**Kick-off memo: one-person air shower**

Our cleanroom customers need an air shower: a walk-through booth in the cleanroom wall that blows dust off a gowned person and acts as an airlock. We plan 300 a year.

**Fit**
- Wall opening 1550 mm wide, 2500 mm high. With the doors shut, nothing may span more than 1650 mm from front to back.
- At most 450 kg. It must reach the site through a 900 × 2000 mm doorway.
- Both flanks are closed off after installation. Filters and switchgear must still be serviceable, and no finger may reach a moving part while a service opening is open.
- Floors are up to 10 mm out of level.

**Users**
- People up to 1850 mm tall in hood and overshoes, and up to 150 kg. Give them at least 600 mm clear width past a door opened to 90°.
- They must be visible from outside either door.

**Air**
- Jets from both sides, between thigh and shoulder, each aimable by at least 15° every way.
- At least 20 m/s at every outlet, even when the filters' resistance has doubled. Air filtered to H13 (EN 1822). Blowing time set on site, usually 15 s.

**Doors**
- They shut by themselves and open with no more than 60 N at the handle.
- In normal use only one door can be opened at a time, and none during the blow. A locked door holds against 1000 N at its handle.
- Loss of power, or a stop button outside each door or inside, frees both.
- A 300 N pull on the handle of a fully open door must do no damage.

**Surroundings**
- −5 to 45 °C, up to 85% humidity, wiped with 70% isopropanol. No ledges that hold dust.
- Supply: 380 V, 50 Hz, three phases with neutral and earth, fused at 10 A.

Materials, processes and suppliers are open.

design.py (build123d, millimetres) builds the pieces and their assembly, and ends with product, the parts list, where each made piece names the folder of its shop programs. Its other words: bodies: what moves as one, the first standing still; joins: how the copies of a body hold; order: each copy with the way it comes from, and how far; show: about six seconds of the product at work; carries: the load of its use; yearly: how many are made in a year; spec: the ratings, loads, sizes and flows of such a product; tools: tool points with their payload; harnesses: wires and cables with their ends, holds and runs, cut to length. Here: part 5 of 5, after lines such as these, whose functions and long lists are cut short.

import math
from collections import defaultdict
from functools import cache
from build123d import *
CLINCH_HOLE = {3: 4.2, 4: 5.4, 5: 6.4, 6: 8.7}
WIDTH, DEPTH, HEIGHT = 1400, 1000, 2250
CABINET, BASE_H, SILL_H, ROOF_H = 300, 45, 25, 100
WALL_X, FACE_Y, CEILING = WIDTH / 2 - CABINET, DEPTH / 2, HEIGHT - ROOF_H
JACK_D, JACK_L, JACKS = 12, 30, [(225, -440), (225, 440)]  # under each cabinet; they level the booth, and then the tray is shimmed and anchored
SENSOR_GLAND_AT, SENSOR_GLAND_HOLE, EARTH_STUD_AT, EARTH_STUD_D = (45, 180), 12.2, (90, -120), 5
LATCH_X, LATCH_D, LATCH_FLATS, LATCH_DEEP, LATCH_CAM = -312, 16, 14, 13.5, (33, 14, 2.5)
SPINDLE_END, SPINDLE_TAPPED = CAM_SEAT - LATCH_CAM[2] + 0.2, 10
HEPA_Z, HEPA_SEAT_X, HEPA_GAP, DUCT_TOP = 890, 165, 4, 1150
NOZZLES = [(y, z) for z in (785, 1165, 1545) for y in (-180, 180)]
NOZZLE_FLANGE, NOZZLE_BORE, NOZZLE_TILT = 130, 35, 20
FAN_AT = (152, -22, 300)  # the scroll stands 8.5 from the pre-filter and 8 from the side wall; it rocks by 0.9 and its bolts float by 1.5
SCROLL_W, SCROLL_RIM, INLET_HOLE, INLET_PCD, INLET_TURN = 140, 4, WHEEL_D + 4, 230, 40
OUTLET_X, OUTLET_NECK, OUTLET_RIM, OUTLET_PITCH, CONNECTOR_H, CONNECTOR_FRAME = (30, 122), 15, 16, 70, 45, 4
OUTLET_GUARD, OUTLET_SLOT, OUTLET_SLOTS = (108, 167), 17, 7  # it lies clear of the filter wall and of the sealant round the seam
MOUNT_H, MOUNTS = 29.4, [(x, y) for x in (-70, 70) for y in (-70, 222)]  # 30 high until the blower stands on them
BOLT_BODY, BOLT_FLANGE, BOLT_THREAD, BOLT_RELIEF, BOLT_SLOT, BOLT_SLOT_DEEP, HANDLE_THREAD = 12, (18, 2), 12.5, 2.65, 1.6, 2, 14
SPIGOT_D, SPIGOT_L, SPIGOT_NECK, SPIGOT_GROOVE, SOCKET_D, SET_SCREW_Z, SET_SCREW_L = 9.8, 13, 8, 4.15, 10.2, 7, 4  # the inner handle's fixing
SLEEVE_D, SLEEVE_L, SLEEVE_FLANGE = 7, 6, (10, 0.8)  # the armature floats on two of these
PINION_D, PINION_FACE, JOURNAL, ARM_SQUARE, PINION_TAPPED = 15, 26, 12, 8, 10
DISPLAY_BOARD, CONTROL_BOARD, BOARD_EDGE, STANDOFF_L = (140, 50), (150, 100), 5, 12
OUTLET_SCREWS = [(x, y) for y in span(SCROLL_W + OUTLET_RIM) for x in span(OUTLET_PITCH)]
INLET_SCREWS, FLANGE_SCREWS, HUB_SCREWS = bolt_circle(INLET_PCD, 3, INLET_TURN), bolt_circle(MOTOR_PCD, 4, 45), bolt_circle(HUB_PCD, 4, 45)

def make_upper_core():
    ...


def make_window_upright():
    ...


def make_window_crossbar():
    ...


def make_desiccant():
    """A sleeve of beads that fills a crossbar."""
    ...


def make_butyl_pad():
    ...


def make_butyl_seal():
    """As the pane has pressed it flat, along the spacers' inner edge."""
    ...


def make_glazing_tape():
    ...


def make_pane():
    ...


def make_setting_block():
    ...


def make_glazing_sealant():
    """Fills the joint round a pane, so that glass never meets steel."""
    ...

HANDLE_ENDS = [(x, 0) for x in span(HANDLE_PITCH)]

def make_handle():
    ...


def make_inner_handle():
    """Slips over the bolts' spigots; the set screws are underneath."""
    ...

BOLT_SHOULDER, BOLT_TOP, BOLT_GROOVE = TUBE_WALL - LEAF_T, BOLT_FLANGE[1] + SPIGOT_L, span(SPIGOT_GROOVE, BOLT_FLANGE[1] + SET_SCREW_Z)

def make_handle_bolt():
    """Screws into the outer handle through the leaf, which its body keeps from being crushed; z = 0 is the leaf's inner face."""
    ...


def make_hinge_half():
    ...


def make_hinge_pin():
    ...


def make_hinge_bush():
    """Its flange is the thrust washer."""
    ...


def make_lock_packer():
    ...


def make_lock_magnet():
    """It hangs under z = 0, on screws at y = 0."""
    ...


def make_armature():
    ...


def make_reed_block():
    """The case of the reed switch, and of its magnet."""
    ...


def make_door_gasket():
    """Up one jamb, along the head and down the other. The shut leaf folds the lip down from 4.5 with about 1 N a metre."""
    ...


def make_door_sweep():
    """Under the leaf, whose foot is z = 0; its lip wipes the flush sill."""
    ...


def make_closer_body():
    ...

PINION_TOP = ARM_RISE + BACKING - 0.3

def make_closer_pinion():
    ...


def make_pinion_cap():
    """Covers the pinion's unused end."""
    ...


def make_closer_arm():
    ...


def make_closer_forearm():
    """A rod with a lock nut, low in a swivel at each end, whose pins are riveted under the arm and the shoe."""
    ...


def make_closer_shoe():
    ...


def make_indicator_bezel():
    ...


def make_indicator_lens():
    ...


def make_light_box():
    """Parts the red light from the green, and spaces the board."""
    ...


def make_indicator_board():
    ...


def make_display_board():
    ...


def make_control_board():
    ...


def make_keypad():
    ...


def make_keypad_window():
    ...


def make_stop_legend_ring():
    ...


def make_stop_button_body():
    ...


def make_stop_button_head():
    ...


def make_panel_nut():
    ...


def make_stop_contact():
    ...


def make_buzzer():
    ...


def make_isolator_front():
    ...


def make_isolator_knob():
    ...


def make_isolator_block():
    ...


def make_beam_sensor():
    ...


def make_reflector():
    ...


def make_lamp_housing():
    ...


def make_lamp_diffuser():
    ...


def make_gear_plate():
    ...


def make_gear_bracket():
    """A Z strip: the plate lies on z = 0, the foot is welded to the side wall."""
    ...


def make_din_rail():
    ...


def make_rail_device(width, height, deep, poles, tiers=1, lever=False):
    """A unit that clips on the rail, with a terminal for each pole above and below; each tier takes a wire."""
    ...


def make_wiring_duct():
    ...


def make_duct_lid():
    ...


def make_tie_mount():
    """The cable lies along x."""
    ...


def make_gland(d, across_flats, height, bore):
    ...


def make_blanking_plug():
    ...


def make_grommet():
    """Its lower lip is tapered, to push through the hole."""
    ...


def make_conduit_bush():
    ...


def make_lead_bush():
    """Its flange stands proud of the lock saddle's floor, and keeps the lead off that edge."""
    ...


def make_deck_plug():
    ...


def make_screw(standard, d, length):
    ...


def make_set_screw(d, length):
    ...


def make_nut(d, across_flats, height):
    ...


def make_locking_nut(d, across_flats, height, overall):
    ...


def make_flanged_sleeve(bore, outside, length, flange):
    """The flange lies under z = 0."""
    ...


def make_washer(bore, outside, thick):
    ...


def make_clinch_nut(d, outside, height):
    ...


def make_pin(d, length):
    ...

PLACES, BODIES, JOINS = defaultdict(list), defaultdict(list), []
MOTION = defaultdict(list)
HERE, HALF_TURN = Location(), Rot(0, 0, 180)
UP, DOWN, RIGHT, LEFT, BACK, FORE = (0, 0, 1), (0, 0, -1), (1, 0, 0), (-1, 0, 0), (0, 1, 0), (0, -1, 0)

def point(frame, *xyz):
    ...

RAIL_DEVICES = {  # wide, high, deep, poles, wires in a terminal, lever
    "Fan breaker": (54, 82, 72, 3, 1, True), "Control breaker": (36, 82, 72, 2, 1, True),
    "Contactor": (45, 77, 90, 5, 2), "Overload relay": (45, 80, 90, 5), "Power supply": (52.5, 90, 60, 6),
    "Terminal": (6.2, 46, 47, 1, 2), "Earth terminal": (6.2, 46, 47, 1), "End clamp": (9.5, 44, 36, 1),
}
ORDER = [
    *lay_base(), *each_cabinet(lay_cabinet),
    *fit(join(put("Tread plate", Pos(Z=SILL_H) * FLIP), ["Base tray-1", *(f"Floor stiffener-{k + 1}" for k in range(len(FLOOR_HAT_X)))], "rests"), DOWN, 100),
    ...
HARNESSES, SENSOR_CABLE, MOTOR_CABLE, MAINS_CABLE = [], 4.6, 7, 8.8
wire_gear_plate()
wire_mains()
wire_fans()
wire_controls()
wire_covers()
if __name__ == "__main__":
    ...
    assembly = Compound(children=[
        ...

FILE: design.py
        *[at * make_upper_core() for at in PLACES["Upper core"]],  # Upper core
        *[at * make_window_upright() for at in PLACES["Window upright"]],  # Window upright
        *[at * make_window_crossbar() for at in PLACES["Window crossbar"]],  # Window crossbar
        *[at * make_desiccant() for at in PLACES["Desiccant"]],  # Desiccant
        *[at * make_butyl_pad() for at in PLACES["Butyl pad"]],  # Butyl pad
        *[at * make_butyl_seal() for at in PLACES["Butyl seal"]],  # Butyl seal
        *[at * make_glazing_tape() for at in PLACES["Glazing tape"]],  # Glazing tape
        *[at * make_pane() for at in PLACES["Pane"]],  # Pane
        *[at * make_setting_block() for at in PLACES["Setting block"]],  # Setting block
        *[at * make_glazing_sealant() for at in PLACES["Glazing sealant"]],  # Glazing sealant
        *[at * make_handle() for at in PLACES["Handle"]],  # Handle
        *[at * make_inner_handle() for at in PLACES["Inner handle"]],  # Inner handle
        *[at * make_handle_bolt() for at in PLACES["Handle bolt"]],  # Handle bolt
        *[at * make_hinge_half() for at in PLACES["Hinge half"]],  # Hinge half
        *[at * make_hinge_pin() for at in PLACES["Hinge pin"]],  # Hinge pin
        *[at * make_hinge_bush() for at in PLACES["Hinge bush"]],  # Hinge bush
        *[at * make_door_gasket() for at in PLACES["Door gasket"]],  # Door gasket
        *[at * make_door_sweep() for at in PLACES["Door sweep"]],  # Door sweep
        *[at * make_lock_packer() for at in PLACES["Lock packer"]],  # Lock packer
        *[at * make_lock_magnet() for at in PLACES["Lock magnet"]],  # Lock magnet
        *[at * make_armature() for at in PLACES["Armature"]],  # Armature
        *[at * make_washer(SLEEVE_D, 16, 2) for at in PLACES["Rubber washer"]],  # Rubber washer
        *[at * make_flanged_sleeve(5.3, SLEEVE_D, SLEEVE_L, SLEEVE_FLANGE) for at in PLACES["Armature sleeve"]],  # Armature sleeve
        *[at * make_reed_block() for at in PLACES["Reed switch"]],  # Reed switch
        *[at * make_reed_block() for at in PLACES["Reed magnet"]],  # Reed magnet
        *[at * make_closer_body() for at in PLACES["Closer body"]],  # Closer body
        *[at * make_closer_pinion() for at in PLACES["Closer pinion"]],  # Closer pinion
        *[at * make_pinion_cap() for at in PLACES["Pinion cap"]],  # Pinion cap
        *[at * make_closer_arm() for at in PLACES["Closer arm"]],  # Closer arm
        *[at * make_closer_forearm() for at in PLACES["Closer forearm"]],  # Closer forearm
        *[at * make_closer_shoe() for at in PLACES["Closer shoe"]],  # Closer shoe
        *[at * make_washer(4.3, 12, 1) for at in PLACES["Arm washer"]],  # Arm washer
        *[at * make_indicator_bezel() for at in PLACES["Indicator bezel"]],  # Indicator bezel
        *[at * make_indicator_lens() for at in PLACES["Indicator lens"]],  # Indicator lens
        *[at * make_light_box() for at in PLACES["Light box"]],  # Light box
        *[at * make_indicator_board() for at in PLACES["Indicator board"]],  # Indicator board
        *[at * make_display_board() for at in PLACES["Display board"]],  # Display board
        *[at * make_control_board() for at in PLACES["Control board"]],  # Control board
        *[at * make_keypad() for at in PLACES["Keypad"]],  # Keypad
        *[at * make_keypad_window() for at in PLACES["Keypad window"]],  # Keypad window
        *[at * make_stop_legend_ring() for at in PLACES["Stop legend ring"]],  # Stop legend ring
        *[at * make_stop_button_body() for at in PLACES["Stop button body"]],  # Stop button body
        *[at * make_stop_button_head() for at in PLACES["Stop button head"]],  # Stop button head
        *[at * make_panel_nut() for at in PLACES["Panel nut"]],  # Panel nut
        *[at * make_stop_contact() for at in PLACES["Stop contact"]],  # Stop contact
        *[at * make_buzzer() for at in PLACES["Buzzer"]],  # Buzzer
        *[at * make_isolator_front() for at in PLACES["Isolator front"]],  # Isolator front
        *[at * make_isolator_knob() for at in PLACES["Isolator knob"]],  # Isolator knob
        *[at * make_isolator_block() for at in PLACES["Isolator block"]],  # Isolator block
        *[at * make_beam_sensor() for at in PLACES["Beam sensor"]],  # Beam sensor
        *[at * make_nut(18, 24, 4) for at in PLACES["Sensor nut"]],  # Sensor nut
        *[at * make_reflector() for at in PLACES["Reflector"]],  # Reflector
        *[at * make_lamp_housing() for at in PLACES["Lamp housing"]],  # Lamp housing
        *[at * make_lamp_diffuser() for at in PLACES["Lamp diffuser"]],  # Lamp diffuser
        *[at * make_gear_plate() for at in PLACES["Gear plate"]],  # Gear plate
        *[at * make_gear_bracket() for at in PLACES["Gear bracket"]],  # Gear bracket
        *[at * make_din_rail() for at in PLACES["DIN rail"]],  # DIN rail
        *[at * make_rail_device(*RAIL_DEVICES["Fan breaker"]) for at in PLACES["Fan breaker"]],  # Fan breaker
        *[at * make_rail_device(*RAIL_DEVICES["Control breaker"]) for at in PLACES["Control breaker"]],  # Control breaker
        *[at * make_rail_device(*RAIL_DEVICES["Contactor"]) for at in PLACES["Contactor"]],  # Contactor
        *[at * make_rail_device(*RAIL_DEVICES["Overload relay"]) for at in PLACES["Overload relay"]],  # Overload relay
        *[at * make_rail_device(*RAIL_DEVICES["Power supply"]) for at in PLACES["Power supply"]],  # Power supply
        *[at * make_rail_device(*RAIL_DEVICES["Terminal"]) for at in PLACES["Terminal"]],  # Terminal
        *[at * make_rail_device(*RAIL_DEVICES["Earth terminal"]) for at in PLACES["Earth terminal"]],  # Earth terminal
        *[at * make_rail_device(*RAIL_DEVICES["End clamp"]) for at in PLACES["End clamp"]],  # End clamp
        *[at * make_wiring_duct() for at in PLACES["Wiring duct"]],  # Wiring duct
        *[at * make_duct_lid() for at in PLACES["Duct lid"]],  # Duct lid
        *[at * make_tie_mount() for at in PLACES["Tie mount"]],  # Tie mount
        *[at * make_gland(16, 19, 25, MAINS_CABLE) for at in PLACES["Mains gland"]],  # Mains gland
        *[at * make_gland(12, 15, 22, SENSOR_CABLE) for at in PLACES["Sensor gland"]],  # Sensor gland
        *[at * make_blanking_plug() for at in PLACES["Blanking plug"]],  # Blanking plug
        *[at * make_nut(16, 22, 5) for at in PLACES["Gland nut M16"]],  # Gland nut M16
        *[at * make_nut(12, 17, 5) for at in PLACES["Gland nut M12"]],  # Gland nut M12
        *[at * make_grommet() for at in PLACES["Grommet"]],  # Grommet
        *[at * make_conduit_bush() for at in PLACES["Conduit bush"]],  # Conduit bush
        *[at * make_lead_bush() for at in PLACES["Lead bush"]],  # Lead bush
        *[at * make_deck_plug() for at in PLACES["Deck plug"]],  # Deck plug
        *[at * make_screw("ISO7380", 4, 6) for at in PLACES["Button screw M4x6"]],  # Button screw M4x6
        *[at * make_screw("ISO7380", 5, 8) for at in PLACES["Button screw M5x8"]],  # Button screw M5x8
        *[at * make_screw("ISO7380", 5, 12) for at in PLACES["Button screw M5x12"]],  # Button screw M5x12
        *[at * make_screw("ISO7380", 6, 10) for at in PLACES["Button screw M6x10"]],  # Button screw M6x10
        *[at * make_screw("ISO7380", 6, 12) for at in PLACES["Button screw M6x12"]],  # Button screw M6x12
        *[at * make_screw("ISO4762", 5, 12) for at in PLACES["Cap screw M5x12"]],  # Cap screw M5x12
        *[at * make_screw("ISO4762", 5, 16) for at in PLACES["Cap screw M5x16"]],  # Cap screw M5x16
        *[at * make_screw("ISO4762", 5, 35) for at in PLACES["Cap screw M5x35"]],  # Cap screw M5x35
        *[at * make_screw("ISO4762", 5, 60) for at in PLACES["Cap screw M5x60"]],  # Cap screw M5x60
        *[at * make_screw("ISO4762", 6, 110) for at in PLACES["Cap screw M6x110"]],  # Cap screw M6x110
        *[at * make_screw("ISO10642", 5, 12) for at in PLACES["Countersunk screw M5x12"]],  # Countersunk screw M5x12
        *[at * make_screw("ISO7045", 3, 6) for at in PLACES["Pan screw M3x6"]],  # Pan screw M3x6
        *[at * make_screw("ISO7045", 3, 16) for at in PLACES["Pan screw M3x16"]],  # Pan screw M3x16
        *[at * make_screw("ISO7045", 4, 8) for at in PLACES["Pan screw M4x8"]],  # Pan screw M4x8
        *[at * make_screw("ISO7045", 4, 10) for at in PLACES["Pan screw M4x10"]],  # Pan screw M4x10
        *[at * make_screw("ISO7045", 4, 12) for at in PLACES["Pan screw M4x12"]],  # Pan screw M4x12
        *[at * make_screw("ISO4017", 6, 20) for at in PLACES["Hex bolt M6x20"]],  # Hex bolt M6x20
        *[at * make_set_screw(4, SET_SCREW_L) for at in PLACES["Set screw M4x4"]],  # Set screw M4x4
        *[at * make_set_screw(JACK_D, JACK_L) for at in PLACES["Jack screw"]],  # Jack screw
        *[at * make_screw("ISO7045", 3, 25) for at in PLACES["Bezel screw"]],  # Bezel screw
        *[at * make_nut(3, 5.5, 2.4) for at in PLACES["Nut M3"]],  # Nut M3
        *[at * make_nut(4, 7, 3.2) for at in PLACES["Nut M4"]],  # Nut M4
        *[at * make_locking_nut(4, 7, 3.2, 5) for at in PLACES["Lock nut M4"]],  # Lock nut M4
        *[at * make_locking_nut(5, 8, 4.7, 6.2) for at in PLACES["Nut M5"]],  # Nut M5
        *[at * make_locking_nut(6, 10, 5.2, 7) for at in PLACES["Nut M6"]],  # Nut M6
        *[at * make_washer(5.3, 10, 1) for at in PLACES["Washer M5"]],  # Washer M5
        *[at * make_clinch_nut(4, 7.9, 2) for at in PLACES["Clinch nut M4"]],  # Clinch nut M4
        *[at * make_clinch_nut(5, 8.7, 2) for at in PLACES["Clinch nut M5"]],  # Clinch nut M5
        *[at * make_clinch_nut(6, 11, 4) for at in PLACES["Clinch nut M6"]],  # Clinch nut M6
        *[at * make_washer(3, CLINCH_HOLE[3], STANDOFF_L) for at in PLACES["Standoff"]],  # Standoff
        *[at * make_pin(EARTH_STUD_D, 16) for at in PLACES["Earth stud"]],  # Earth stud
    ])


def thread(d, pitch, start, end, male=False):
    return {"male": male, "d": d, "pitch": pitch, "from": start, "to": end}


def made(folder, material="stainless steel 304", finish="brushed stainless steel", threads=None):
    return {"folder": folder, "material": material, "finish": finish, **({"threads": threads} if threads else {})}


def bought(name, material, finish, grams=None, threads=None):
    return {"bought": name, "material": material, "finish": finish, **({"grams": grams} if grams else {}), **({"threads": threads} if threads else {})}


def fastener(name):
    return bought(name, "stainless steel 304", "stainless steel")


def clinching(name):
    """Hardened, or it wouldn't bite into stainless sheet."""
    return bought(name, "stainless steel 420", "stainless steel")


MOTOR = "three-phase induction motor, frame 71 B34, 380 V 550 W, 2800 rpm, with cable"
HEPA_CELL = "HEPA filter H13, 610 x 457 x 90, 600 m3/h, with gasket"
PREFILTER_PANEL = "washable panel filter G4, 495 x 395 x 10, with support mesh"
STOP_BUTTON = "emergency stop push button 22, head 40, twist release"
ISOLATOR = "rotary main switch operator 64, four-hole front fixing 48 x 48, lockable"
LAMP = "recessed LED lamp 180, 24 V 12 W"
KEYPAD = "membrane keypad, three keys and a window, self-adhesive"
CLOSER = "hydraulic overhead door closer EN 1154 size 3, 18 N m, for leaves to 60 kg, with sweep, latch and back-check"
ARM_SET = "regular arm set for a size 3 door closer: arm 210, adjustable forearm and shoe"
BUTT_HINGE = "stainless butt hinge 50 x 44 x 2, pin 4"
LATCH = "quarter-turn latch M16 with key-locking wing knob"
CONNECTOR = "flexible duct connector 92 x 140 x 45, with tapped flanges and sealing tape"

# Supplies
#   380 V 3N~ 50 Hz in the order L1, L2, L3, 3.2 A, fused at 10 A on site: 5 x 1.5 mm2 through the roof's gland and the left rear port to the isolator, and on to the terminals.
#   Fans, 2 x 1.4 A: terminals, fan breaker, contactor, an overload relay each, 4 x 1.0 mm2 down each conduit; the right one crosses the roof between two plug pairs. L2 and L3 change places at each motor.
#   24 V DC, 1.4 A of 2.5: L3 and N, control breaker, power supply, control board.
#   Earth: the earth terminals grip the rail and so the gear plate; 2.5 mm2 to studs on the left cabinet, its upper cover and the roof, and from the roof to the right cabinet; the motors' fourth core.
# On the control board
#   Stop chain: three normally closed contacts in series feed the contactor's coil and both magnets; 2 x 0.5 mm2 to each contact.
#   Outputs: contactor coil 0.1 A through both overload contacts; magnets 0.25 A, 2 x 0.34 mm2; lamp 0.5 A, 2 x 0.34 mm2; indicators, 3 x 0.25 mm2; buzzer, 2 x 0.25 mm2.
#   Inputs: reed switches, 2 x 0.25 mm2 through the packers; beam sensor, screened 3 x 0.25 mm2 through its gland and the left conduit; display board with keypad.
product = {
    "name": "Stainless steel cleanroom air shower",
    "yearly": 300,
    "pieces": {
        "Base tray": made("base_tray"),
        "Inner bearer": made("inner_bearer"),
        "Outer bearer": made("outer_bearer"),
        "Jack bar": made("jack_bar"),
        "Sill": made("sill"),
        "Floor stiffener": made("floor_stiffener"),
        "Tread plate": made("tread_plate"),
        "Right hinge post": made("right_hinge_post"),
        "Left hinge post": made("left_hinge_post"),
        "Control post": made("control_post"),
        "Cover lip": made("cover_lip"),
        "Seam sealant": bought("cleanroom polyurethane sealant, 10 ml", "rubber PU", "light grey rubber"),
        "Bay stiffener": made("bay_stiffener"),
        "Duct stiffener": made("duct_stiffener"),
        "Floor deck": made("floor_deck"),
        "Fan deck": made("fan_deck"),
        "Plenum deck": made("plenum_deck"),
        "Top deck": made("top_deck"),
        "Mid rail": made("mid_rail"),
        "End rail": made("end_rail"),
        "Filter wall": made("filter_wall"),
        "Duct sealant": bought("cleanroom polyurethane sealant, 120 ml", "rubber PU", "light grey rubber"),
        "Plenum sealant": bought("cleanroom polyurethane sealant, 45 ml", "rubber PU", "light grey rubber"),
        "Filter ledge": made("filter_ledge"),
        "Filter clamp": made("filter_clamp"),
        "Clamp spacer": made("clamp_spacer"),
        "Conduit": made("conduit"),
        "Conduit sealant": bought("cleanroom polyurethane sealant, 1.5 ml", "rubber PU", "light grey rubber"),
        "Hinge plate": made("hinge_plate"),
        "Roof box": made("roof_box"),
        "Roof rib": made("roof_rib"),
        "Lock saddle": made("lock_saddle"),
        "Gland bracket": made("gland_bracket"),
        "Shoe backing": made("shoe_backing"),
        "Roof lid": made("roof_lid"),
        "Lower cover": made("lower_cover"),
        "Left nozzle panel": made("left_nozzle_panel"),
        "Right nozzle panel": made("right_nozzle_panel"),
        "Left upper cover": made("left_upper_cover"),
        "Right upper cover": made("right_upper_cover"),
        "Panel rib": made("panel_rib"),
        "Cover spacer": made("cover_spacer"),
        "Hanger pin": made("hanger_pin"),
        "Prefilter guide": made("prefilter_guide"),
        "Prefilter seal": bought("polypropylene pile strip 7 x 6.6, self-adhesive, 1.7 m", "felt", "grey plastic"),
        "Butt frame leaf": bought(BUTT_HINGE, "stainless steel 304", "stainless steel"),
        "Butt cover leaf": bought(BUTT_HINGE, "stainless steel 304", "stainless steel"),
        "Latch housing": bought(LATCH, "zinc", "black paint", threads=[thread(LATCH_D, 1, (0, 0, 0), (0, 0, -LATCH_DEEP), True)]),
        "Latch knob": bought(LATCH, "zinc", "black paint", threads=[thread(4, 0.7, (0, 0, SPINDLE_END), (0, 0, SPINDLE_END + SPINDLE_TAPPED))]),
        "Latch cam": bought("cranked latch cam 33, grip 8.3, square 6", "steel", "zinc steel"),
        "Latch nut": bought("thin nut M16 x 1", "steel", "zinc steel", threads=[thread(LATCH_D, 1, (0, 0, 0), (0, 0, 4))]),
        "Lower cover seal": bought("V lip seal 9 x 7.5, 50 Shore A, self-adhesive, 2.4 m", "rubber EPDM", "black rubber"),
        "Upper cover seal": bought("V lip seal 9 x 7.5, 50 Shore A, self-adhesive, 2.2 m", "rubber EPDM", "black rubber"),
        "Nozzle panel gasket": bought("EPDM sponge strip 22 x 8, self-adhesive, 3.6 m", "foam", "black rubber"),
        "HEPA filter frame": bought(HEPA_CELL, "aluminium", "aluminium", 2000),
        "HEPA filter pack": bought(HEPA_CELL, "glass fibre paper", "white plastic", 1300),
        "HEPA filter gasket": bought(HEPA_CELL, "foam", "black rubber", 30),
        "Prefilter frame": bought(PREFILTER_PANEL, "aluminium", "aluminium", 230),
        "Prefilter mat": bought(PREFILTER_PANEL, "polyester fleece", "white plastic", 50),
        "Prefilter mesh": bought(PREFILTER_PANEL, "steel", "zinc steel", 260),
        "Nozzle ball": made("nozzle_ball", finish="polished stainless steel"),
        "Nozzle socket": made("nozzle_socket", finish="polished stainless steel"),
        "Nozzle retainer": made("nozzle_retainer"),
        "Nozzle O-ring": bought("closed-cell silicone sponge ring 74 x 5", "foam", "white rubber"),
        "Scroll wrap": made("scroll_wrap", "steel DC01", "zinc steel"),
        "Motor cheek": made("motor_cheek", "steel DC01", "zinc steel"),
        "Inlet cheek": made("inlet_cheek", "steel DC01", "zinc steel"),
        "Outlet flange": made("outlet_flange", "steel DC01", "zinc steel"),
        "Inlet ring": made("inlet_ring", "steel DC01", "zinc steel"),
        "Inlet guard": made("inlet_guard", "steel DC01", "zinc steel"),
        "Outlet guard": made("outlet_guard", "steel DC01", "zinc steel"),
        "Wheel disc": made("wheel_disc", "steel DC01", "zinc steel"),
        "Wheel ring": made("wheel_ring", "steel DC01", "zinc steel"),
        "Wheel blade": made("wheel_blade", "steel DC01", "zinc steel"),
        "Blower stand": made("blower_stand", "steel DC01", "zinc steel"),
        "Wheel hub": made("wheel_hub", "free-cutting steel 11SMnPb30", "zinc steel"),
        "Connector frame": bought(CONNECTOR, "aluminium", "aluminium", threads=[thread(4, 0.7, (x, y, 0), (x, y, CONNECTOR_FRAME)) for x, y in OUTLET_SCREWS]),
        "Connector sleeve": bought(CONNECTOR, "rubber EPDM", "black rubber"),
        "Motor case": bought(MOTOR, "aluminium", "#3c5f8c paint", 4700, [thread(6, 1, (x, 0, z), (x, 12, z)) for x, z in FLANGE_SCREWS]),
        "Motor shaft": bought(MOTOR, "steel", "steel", 1800, [thread(5, 0.8, (0, -30, 0), (0, -17.5, 0))]),
        "Shaft key": bought("parallel key DIN 6885 B 5 x 5 x 22", "steel", "steel"),
        "Hub washer": bought("mudguard washer 5.3 x 20 x 1.5", "steel", "zinc steel"),
        "Rubber mount": bought("vibration mount 25 x 30, M6 male and female", "steel and rubber NR", "black rubber", 28,
                               [thread(6, 1, (0, 0, 0), (0, 0, -10), True), thread(6, 1, (0, 0, MOUNT_H), (0, 0, MOUNT_H - 8))]),
        "Jamb": made("jamb"),
        "Frame head": made("frame_head"),
        "Hinge stile": made("hinge_stile"),
        "Lock stile": made("lock_stile"),
        "Stile cap": made("stile_cap"),
        "Lower nut bar": made("lower_nut_bar"),
        "Upper nut bar": made("upper_nut_bar"),
        "Lower outer skin": made("lower_outer_skin"),
        "Lower inner skin": made("lower_inner_skin"),
        "Upper outer skin": made("upper_outer_skin"),
        "Upper inner skin": made("upper_inner_skin"),
        "Lower skin sealant": bought("cleanroom polyurethane adhesive sealant, 27 ml", "rubber PU", "light grey rubber"),
        "Upper skin sealant": bought("cleanroom polyurethane adhesive sealant, 16 ml", "rubber PU", "light grey rubber"),
        "Closer backing": made("closer_backing"),
        "Foot backing": made("foot_backing"),
        "Lock backing": made("lock_backing"),
        "Lower core": bought("aluminium honeycomb 630 x 931 x 35.7, cell 12", "aluminium", "aluminium", 630),
        "Upper core": bought("aluminium honeycomb 630 x 150 x 35.7, cell 12", "aluminium", "aluminium", 100),
        "Window upright": made("window_upright", "aluminium 6063-T6", "black anodised"),
        "Window crossbar": made("window_crossbar", "aluminium 6063-T6", "black anodised"),
        "Desiccant": bought("molecular sieve 3A, 250 g, in a dust-tight sleeve", "zeolite in polyethylene fleece", "white plastic", 255),
        "Butyl pad": bought("polyisobutylene sealing tape 25 x 0.5, 32 long", "rubber", "black rubber"),
        "Butyl seal": bought("polyisobutylene cord 3.2 for insulating glass, 2.8 m", "rubber", "black rubber"),
        "Glazing tape": bought("structural glazing tape 1.5 mm, double-sided", "foam", "black rubber"),
        "Pane": bought("toughened glass 631 x 833 x 5, edges ground", "glass", "clear", 6570),
        "Setting block": bought("glazing setting block 50 x 4 x 3.5, 80 Shore A, self-adhesive", "rubber EPDM", "black rubber"),
        "Glazing sealant": bought("cleanroom polyurethane sealant, black, 50 ml", "rubber PU", "black rubber"),
        "Handle": made("handle", finish="polished stainless steel", threads=[thread(8, 1.25, (x, y, 0), (x, y, HANDLE_THREAD)) for x, y in HANDLE_ENDS]),
        "Inner handle": made("inner_handle", finish="polished stainless steel"),
        "Handle bolt": made("handle_bolt", "stainless steel 303", threads=[thread(8, 1.25, (0, 0, BOLT_SHOULDER - BOLT_RELIEF), (0, 0, BOLT_SHOULDER - BOLT_THREAD), True)]),
        "Hinge half": made("hinge_half", finish="polished stainless steel"),
        "Hinge pin": made("hinge_pin", "stainless steel 303"),
        "Hinge bush": made("hinge_bush", "phosphor bronze", "bronze"),
        "Door gasket": bought("V lip seal 9 x 4.5, 50 Shore A, self-adhesive, 5.1 m", "rubber EPDM", "black rubber"),
        "Door sweep": bought("door sweep lip 9 x 4.3, 50 Shore A, self-adhesive, 0.8 m", "rubber EPDM", "black rubber"),
        "Lock packer": made("lock_packer", "aluminium 6061-T6", "aluminium"),
        "Lock magnet": bought("electromagnetic lock 1800 N, 24 V 6 W, fail-safe", "steel", "aluminium", 900),
        "Armature": bought("armature plate 130 x 33 x 11", "steel", "zinc steel", 360),
        "Rubber washer": bought("rubber washer 7 x 16 x 2", "rubber EPDM", "black rubber"),
        "Armature sleeve": bought("flanged spacer sleeve 5.3 x 7 x 6", "steel", "zinc steel"),
        "Reed switch": bought("reed door switch 24 V 0.1 A, with leads", "ABS", "white plastic", 10),
        "Reed magnet": bought("cased permanent magnet 40 x 12 x 12", "ABS", "white plastic", 12),
        "Closer body": bought(CLOSER, "aluminium", "silver paint", 1050),
        "Closer pinion": bought(CLOSER, "steel", "steel", 55, [thread(4, 0.7, (0, 0, PINION_TOP), (0, 0, PINION_TOP - PINION_TAPPED))]),
        "Pinion cap": bought(CLOSER, "ABS", "chrome", 3),
        "Closer arm": bought(ARM_SET, "steel", "silver paint"),
        "Closer forearm": bought(ARM_SET, "steel", "silver paint"),
        "Closer shoe": bought(ARM_SET, "steel", "silver paint"),
        "Arm washer": bought("large washer ISO 7093 4.3 x 12 x 1", "stainless steel 304", "stainless steel"),
        "Indicator bezel": made("indicator_bezel", "PC", "black plastic"),
        "Indicator lens": made("indicator_lens", "PC", "white plastic"),
        "Light box": made("light_box", "acrylic", "black plastic"),
        "Indicator board": made("indicator_board", "FR4", "green plastic"),
        "Display board": made("display_board", "FR4", "green plastic"),
        "Control board": made("control_board", "FR4", "green plastic"),
        "Keypad": bought(KEYPAD, "PET", "grey plastic", 9),
        "Keypad window": bought(KEYPAD, "PET", "clear", 1),
        "Stop legend ring": bought("yellow legend ring 60 x 22.3", "ABS", "#f0a810 plastic", 8),
        "Stop button body": bought(STOP_BUTTON, "PA6", "#f0a810 plastic", 20, [thread(22, 1, (0, 0, 0), (0, 0, -12), True)]),
        "Stop button head": bought(STOP_BUTTON, "PA6", "#c8281e plastic", 14),
        "Panel nut": bought("panel ring nut M22 x 1", "PA6", "black plastic", 2, [thread(22, 1, (0, 0, 0), (0, 0, 6))]),
        "Stop contact": bought("contact block, normally closed switch 24 V 3 A, with carrier", "PA6", "black plastic", 25),
        "Buzzer": bought("panel buzzer for hole 22.3, 24 V 0.5 W, 80 dB", "PA6", "black plastic", 20, [thread(22, 1, (0, 0, 0), (0, 0, -20), True)]),
        "Isolator front": bought(ISOLATOR, "PA6", "#f0a810 plastic", 40),
        "Isolator knob": bought(ISOLATOR, "PA6", "#c8281e plastic", 20),
        "Isolator block": bought("isolator contact block, 4 poles, 400 V 20 A", "PA6 V0", "dark grey plastic", 130),
        "Beam sensor": bought("polarised retro-reflective photoelectric sensor M18, PNP dark-on, 24 V 0.5 W", "PBT", "black plastic", 25, [thread(18, 1, (0, 0, 0), (0, 0, -28), True)]),
        "Sensor nut": bought("thin nut M18 x 1", "PBT", "black plastic", 2, [thread(18, 1, (0, 0, 0), (0, 0, 4))]),
        "Reflector": bought("polycarbonate prism reflector 50, centre hole, for polarised sensors", "PC", "white plastic", 12),
        "Lamp housing": bought(LAMP, "aluminium", "white paint", 220),
        "Lamp diffuser": bought(LAMP, "PC", "white plastic", 45),
        "Gear plate": made("gear_plate", "galvanised steel DX51D", "zinc steel"),
        "Gear bracket": made("gear_bracket"),
        "DIN rail": bought("top-hat rail 35 x 7.5, 260 long", "steel", "zinc steel"),
        "Fan breaker": bought("circuit breaker, 3 poles, 400 V D6", "PA6 V0", "light grey plastic", 330),
        "Control breaker": bought("circuit breaker, 2 poles, 230 V C2", "PA6 V0", "light grey plastic", 220),
        "Contactor": bought("contactor, 3 poles, 400 V 9 A, coil 24 V 2.4 W", "PA6 V0", "dark grey plastic", 480),
        "Overload relay": bought("thermal overload relay 1 to 1.6 A, on a rail base", "PA6 V0", "dark grey plastic", 230),
        "Power supply": bought("rail power supply 230 V to 24 V 60 W", "PA6 V0", "dark grey plastic", 190),
        "Terminal": bought("rail terminal 4 mm2, for four wires", "PA6 V0", "grey plastic", 9),
        "Earth terminal": bought("rail earth terminal 4 mm2", "PA6 V0", "#7fae2a plastic", 20),
        "End clamp": bought("rail end clamp", "PA6 V0", "grey plastic", 8),
        "Wiring duct": bought("slotted wiring duct 25 x 60, 300 long", "PVC", "grey plastic"),
        "Duct lid": bought("duct lid 25, 300 long", "PVC", "grey plastic"),
        "Tie mount": bought("self-adhesive cable tie mount 20 x 20", "PA6", "white plastic"),
        "Mains gland": bought("GLAND M16", "PA6", "grey plastic"),
        "Sensor gland": bought("GLAND M12", "PA6", "grey plastic"),
        "Blanking plug": bought("blanking screw M12 x 1.5", "PA6", "grey plastic", 2, [thread(12, 1.5, (0, 0, 0), (0, 0, -8), True)]),
        "Gland nut M16": bought("gland lock nut M16 x 1.5", "PA6", "grey plastic", 2, [thread(16, 1.5, (0, 0, 0), (0, 0, 5))]),
        "Gland nut M12": bought("gland lock nut M12 x 1.5", "PA6", "grey plastic", 1, [thread(12, 1.5, (0, 0, 0), (0, 0, 5))]),
        "Grommet": bought("open grommet for hole 40, panel 2.4", "rubber EPDM", "black rubber"),
        "Conduit bush": bought("barbed end bush for tube 25.4", "PA6", "black plastic"),
        "Lead bush": bought("snap-in bush for hole 10", "PA6", "black plastic"),
        "Deck plug": bought("snap-in blanking plug for hole 14", "PA6", "black plastic"),
        "Button screw M4x6": fastener("ISO7380 M4x6"),
        "Button screw M5x8": fastener("ISO7380 M5x8"),
        "Button screw M5x12": fastener("ISO7380 M5x12"),
        "Button screw M6x10": fastener("ISO7380 M6x10"),
        "Button screw M6x12": fastener("ISO7380 M6x12"),
        "Cap screw M5x12": fastener("ISO4762 M5x12"),
        "Cap screw M5x16": fastener("ISO4762 M5x16"),
        "Cap screw M5x35": fastener("ISO4762 M5x35"),
        "Cap screw M5x60": fastener("ISO4762 M5x60"),  # class 80, for the magnet's full pull
        "Cap screw M6x110": fastener("ISO4762 M6x110"),
        "Countersunk screw M5x12": fastener("ISO10642 M5x12"),
        "Pan screw M3x6": fastener("ISO7045 M3x6"),
        "Pan screw M3x16": fastener("ISO7045 M3x16"),
        "Pan screw M4x8": fastener("ISO7045 M4x8"),
        "Pan screw M4x10": fastener("ISO7045 M4x10"),
        "Pan screw M4x12": fastener("ISO7045 M4x12"),
        "Hex bolt M6x20": fastener("ISO4017 M6x20"),
        "Set screw M4x4": fastener("ISO4026 M4x4"),
        "Jack screw": fastener("ISO4026 M12x30"),
        "Bezel screw": bought("ISO7045 M3x25", "stainless steel 304", "blackened steel"),
        "Nut M3": fastener("ISO4032 M3"),
        "Nut M4": fastener("ISO4032 M4"),
        "Lock nut M4": fastener("ISO10511 M4"),
        "Nut M5": fastener("ISO7040 M5"),
        "Nut M6": fastener("ISO7040 M6"),
        "Washer M5": fastener("ISO7089 M5"),
        "Clinch nut M4": clinching("CLINCH M4"),
        "Clinch nut M5": clinching("CLINCH M5"),
        "Clinch nut M6": clinching("CLINCH M6"),
        "Standoff": clinching("STANDOFF M3x12"),
        "Earth stud": clinching("STUD M5x16"),
    },
    "bodies": dict(BODIES),
    "joins": JOINS,
    **MOTION,
    "tools": [{"on": "Tread plate-1", "at": [0, 0, SILL_H], "payload_kg": 150}],
    "carries": [{"on": ["Tread plate-1"], "newtons": 1500}],
    "order": ORDER,
    "harnesses": HARNESSES,
    "show": [
        {"move": {"isolator": 90}, "seconds": 0.3},
        {"move": {"entry door": 90}, "seconds": 1},
        {"light": True, "seconds": 0.3},
        {"move": {f"{hand} nozzle {k}.tilt": NOZZLE_TILT * (-1) ** k for hand in ("left", "right") for k in range(1, 7)}, "seconds": 0.6},
        {"move": {"entry door": 0}, "seconds": 1},
        {"move": {"left fan": 1440, "right fan": 1440}, "seconds": 1.5, "steady": True},
        {"move": {"exit door": 90}, "seconds": 1},
        {"move": {"exit door": 0}, "seconds": 1},
    ],
    "spec": {
        "size": [WIDTH, None, None],
        "grams": 375000,
        "volts": 380, "watts": 1200, "rpm": 2800, "range_c": [-5, 45],
        "wetted": ["Right hinge post-1", "Control post-1", "Filter wall-1", "Right nozzle panel-1", "Nozzle ball-1", "Tread plate-1"], "meets": ["air", "isopropanol"],
        "mates": [["Base tray-1", "holes 660"], ["Motor cheek-1", "PCD 85"], ["Motor cheek-2", "PCD 85"],
                  *[[f"Filter wall-{k}", "HEPA seat 610 x 457", [s * (WALL_X + HEPA_SEAT_X), 0, HEPA_Z], [-s, 0, 0]] for k, s in ((1, 1), (2, -1))]],
        "flows": [{"of": "air", "bar": 0.008, "bore": OUTLET_SLOT - 5, "in": point(side, WALL_X + FAN_AT[0], FAN_AT[1] - SCROLL_W, FAN_AT[2]),
                   "out": point(side, WALL_X - 30, *NOZZLES[-1])} for side in (HERE, HALF_TURN)],
        "loads": [{"on": "Handle-1", "newtons": 300, "way": FORE}, {"joint": "entry door", "newtons": 300}],
    },
}
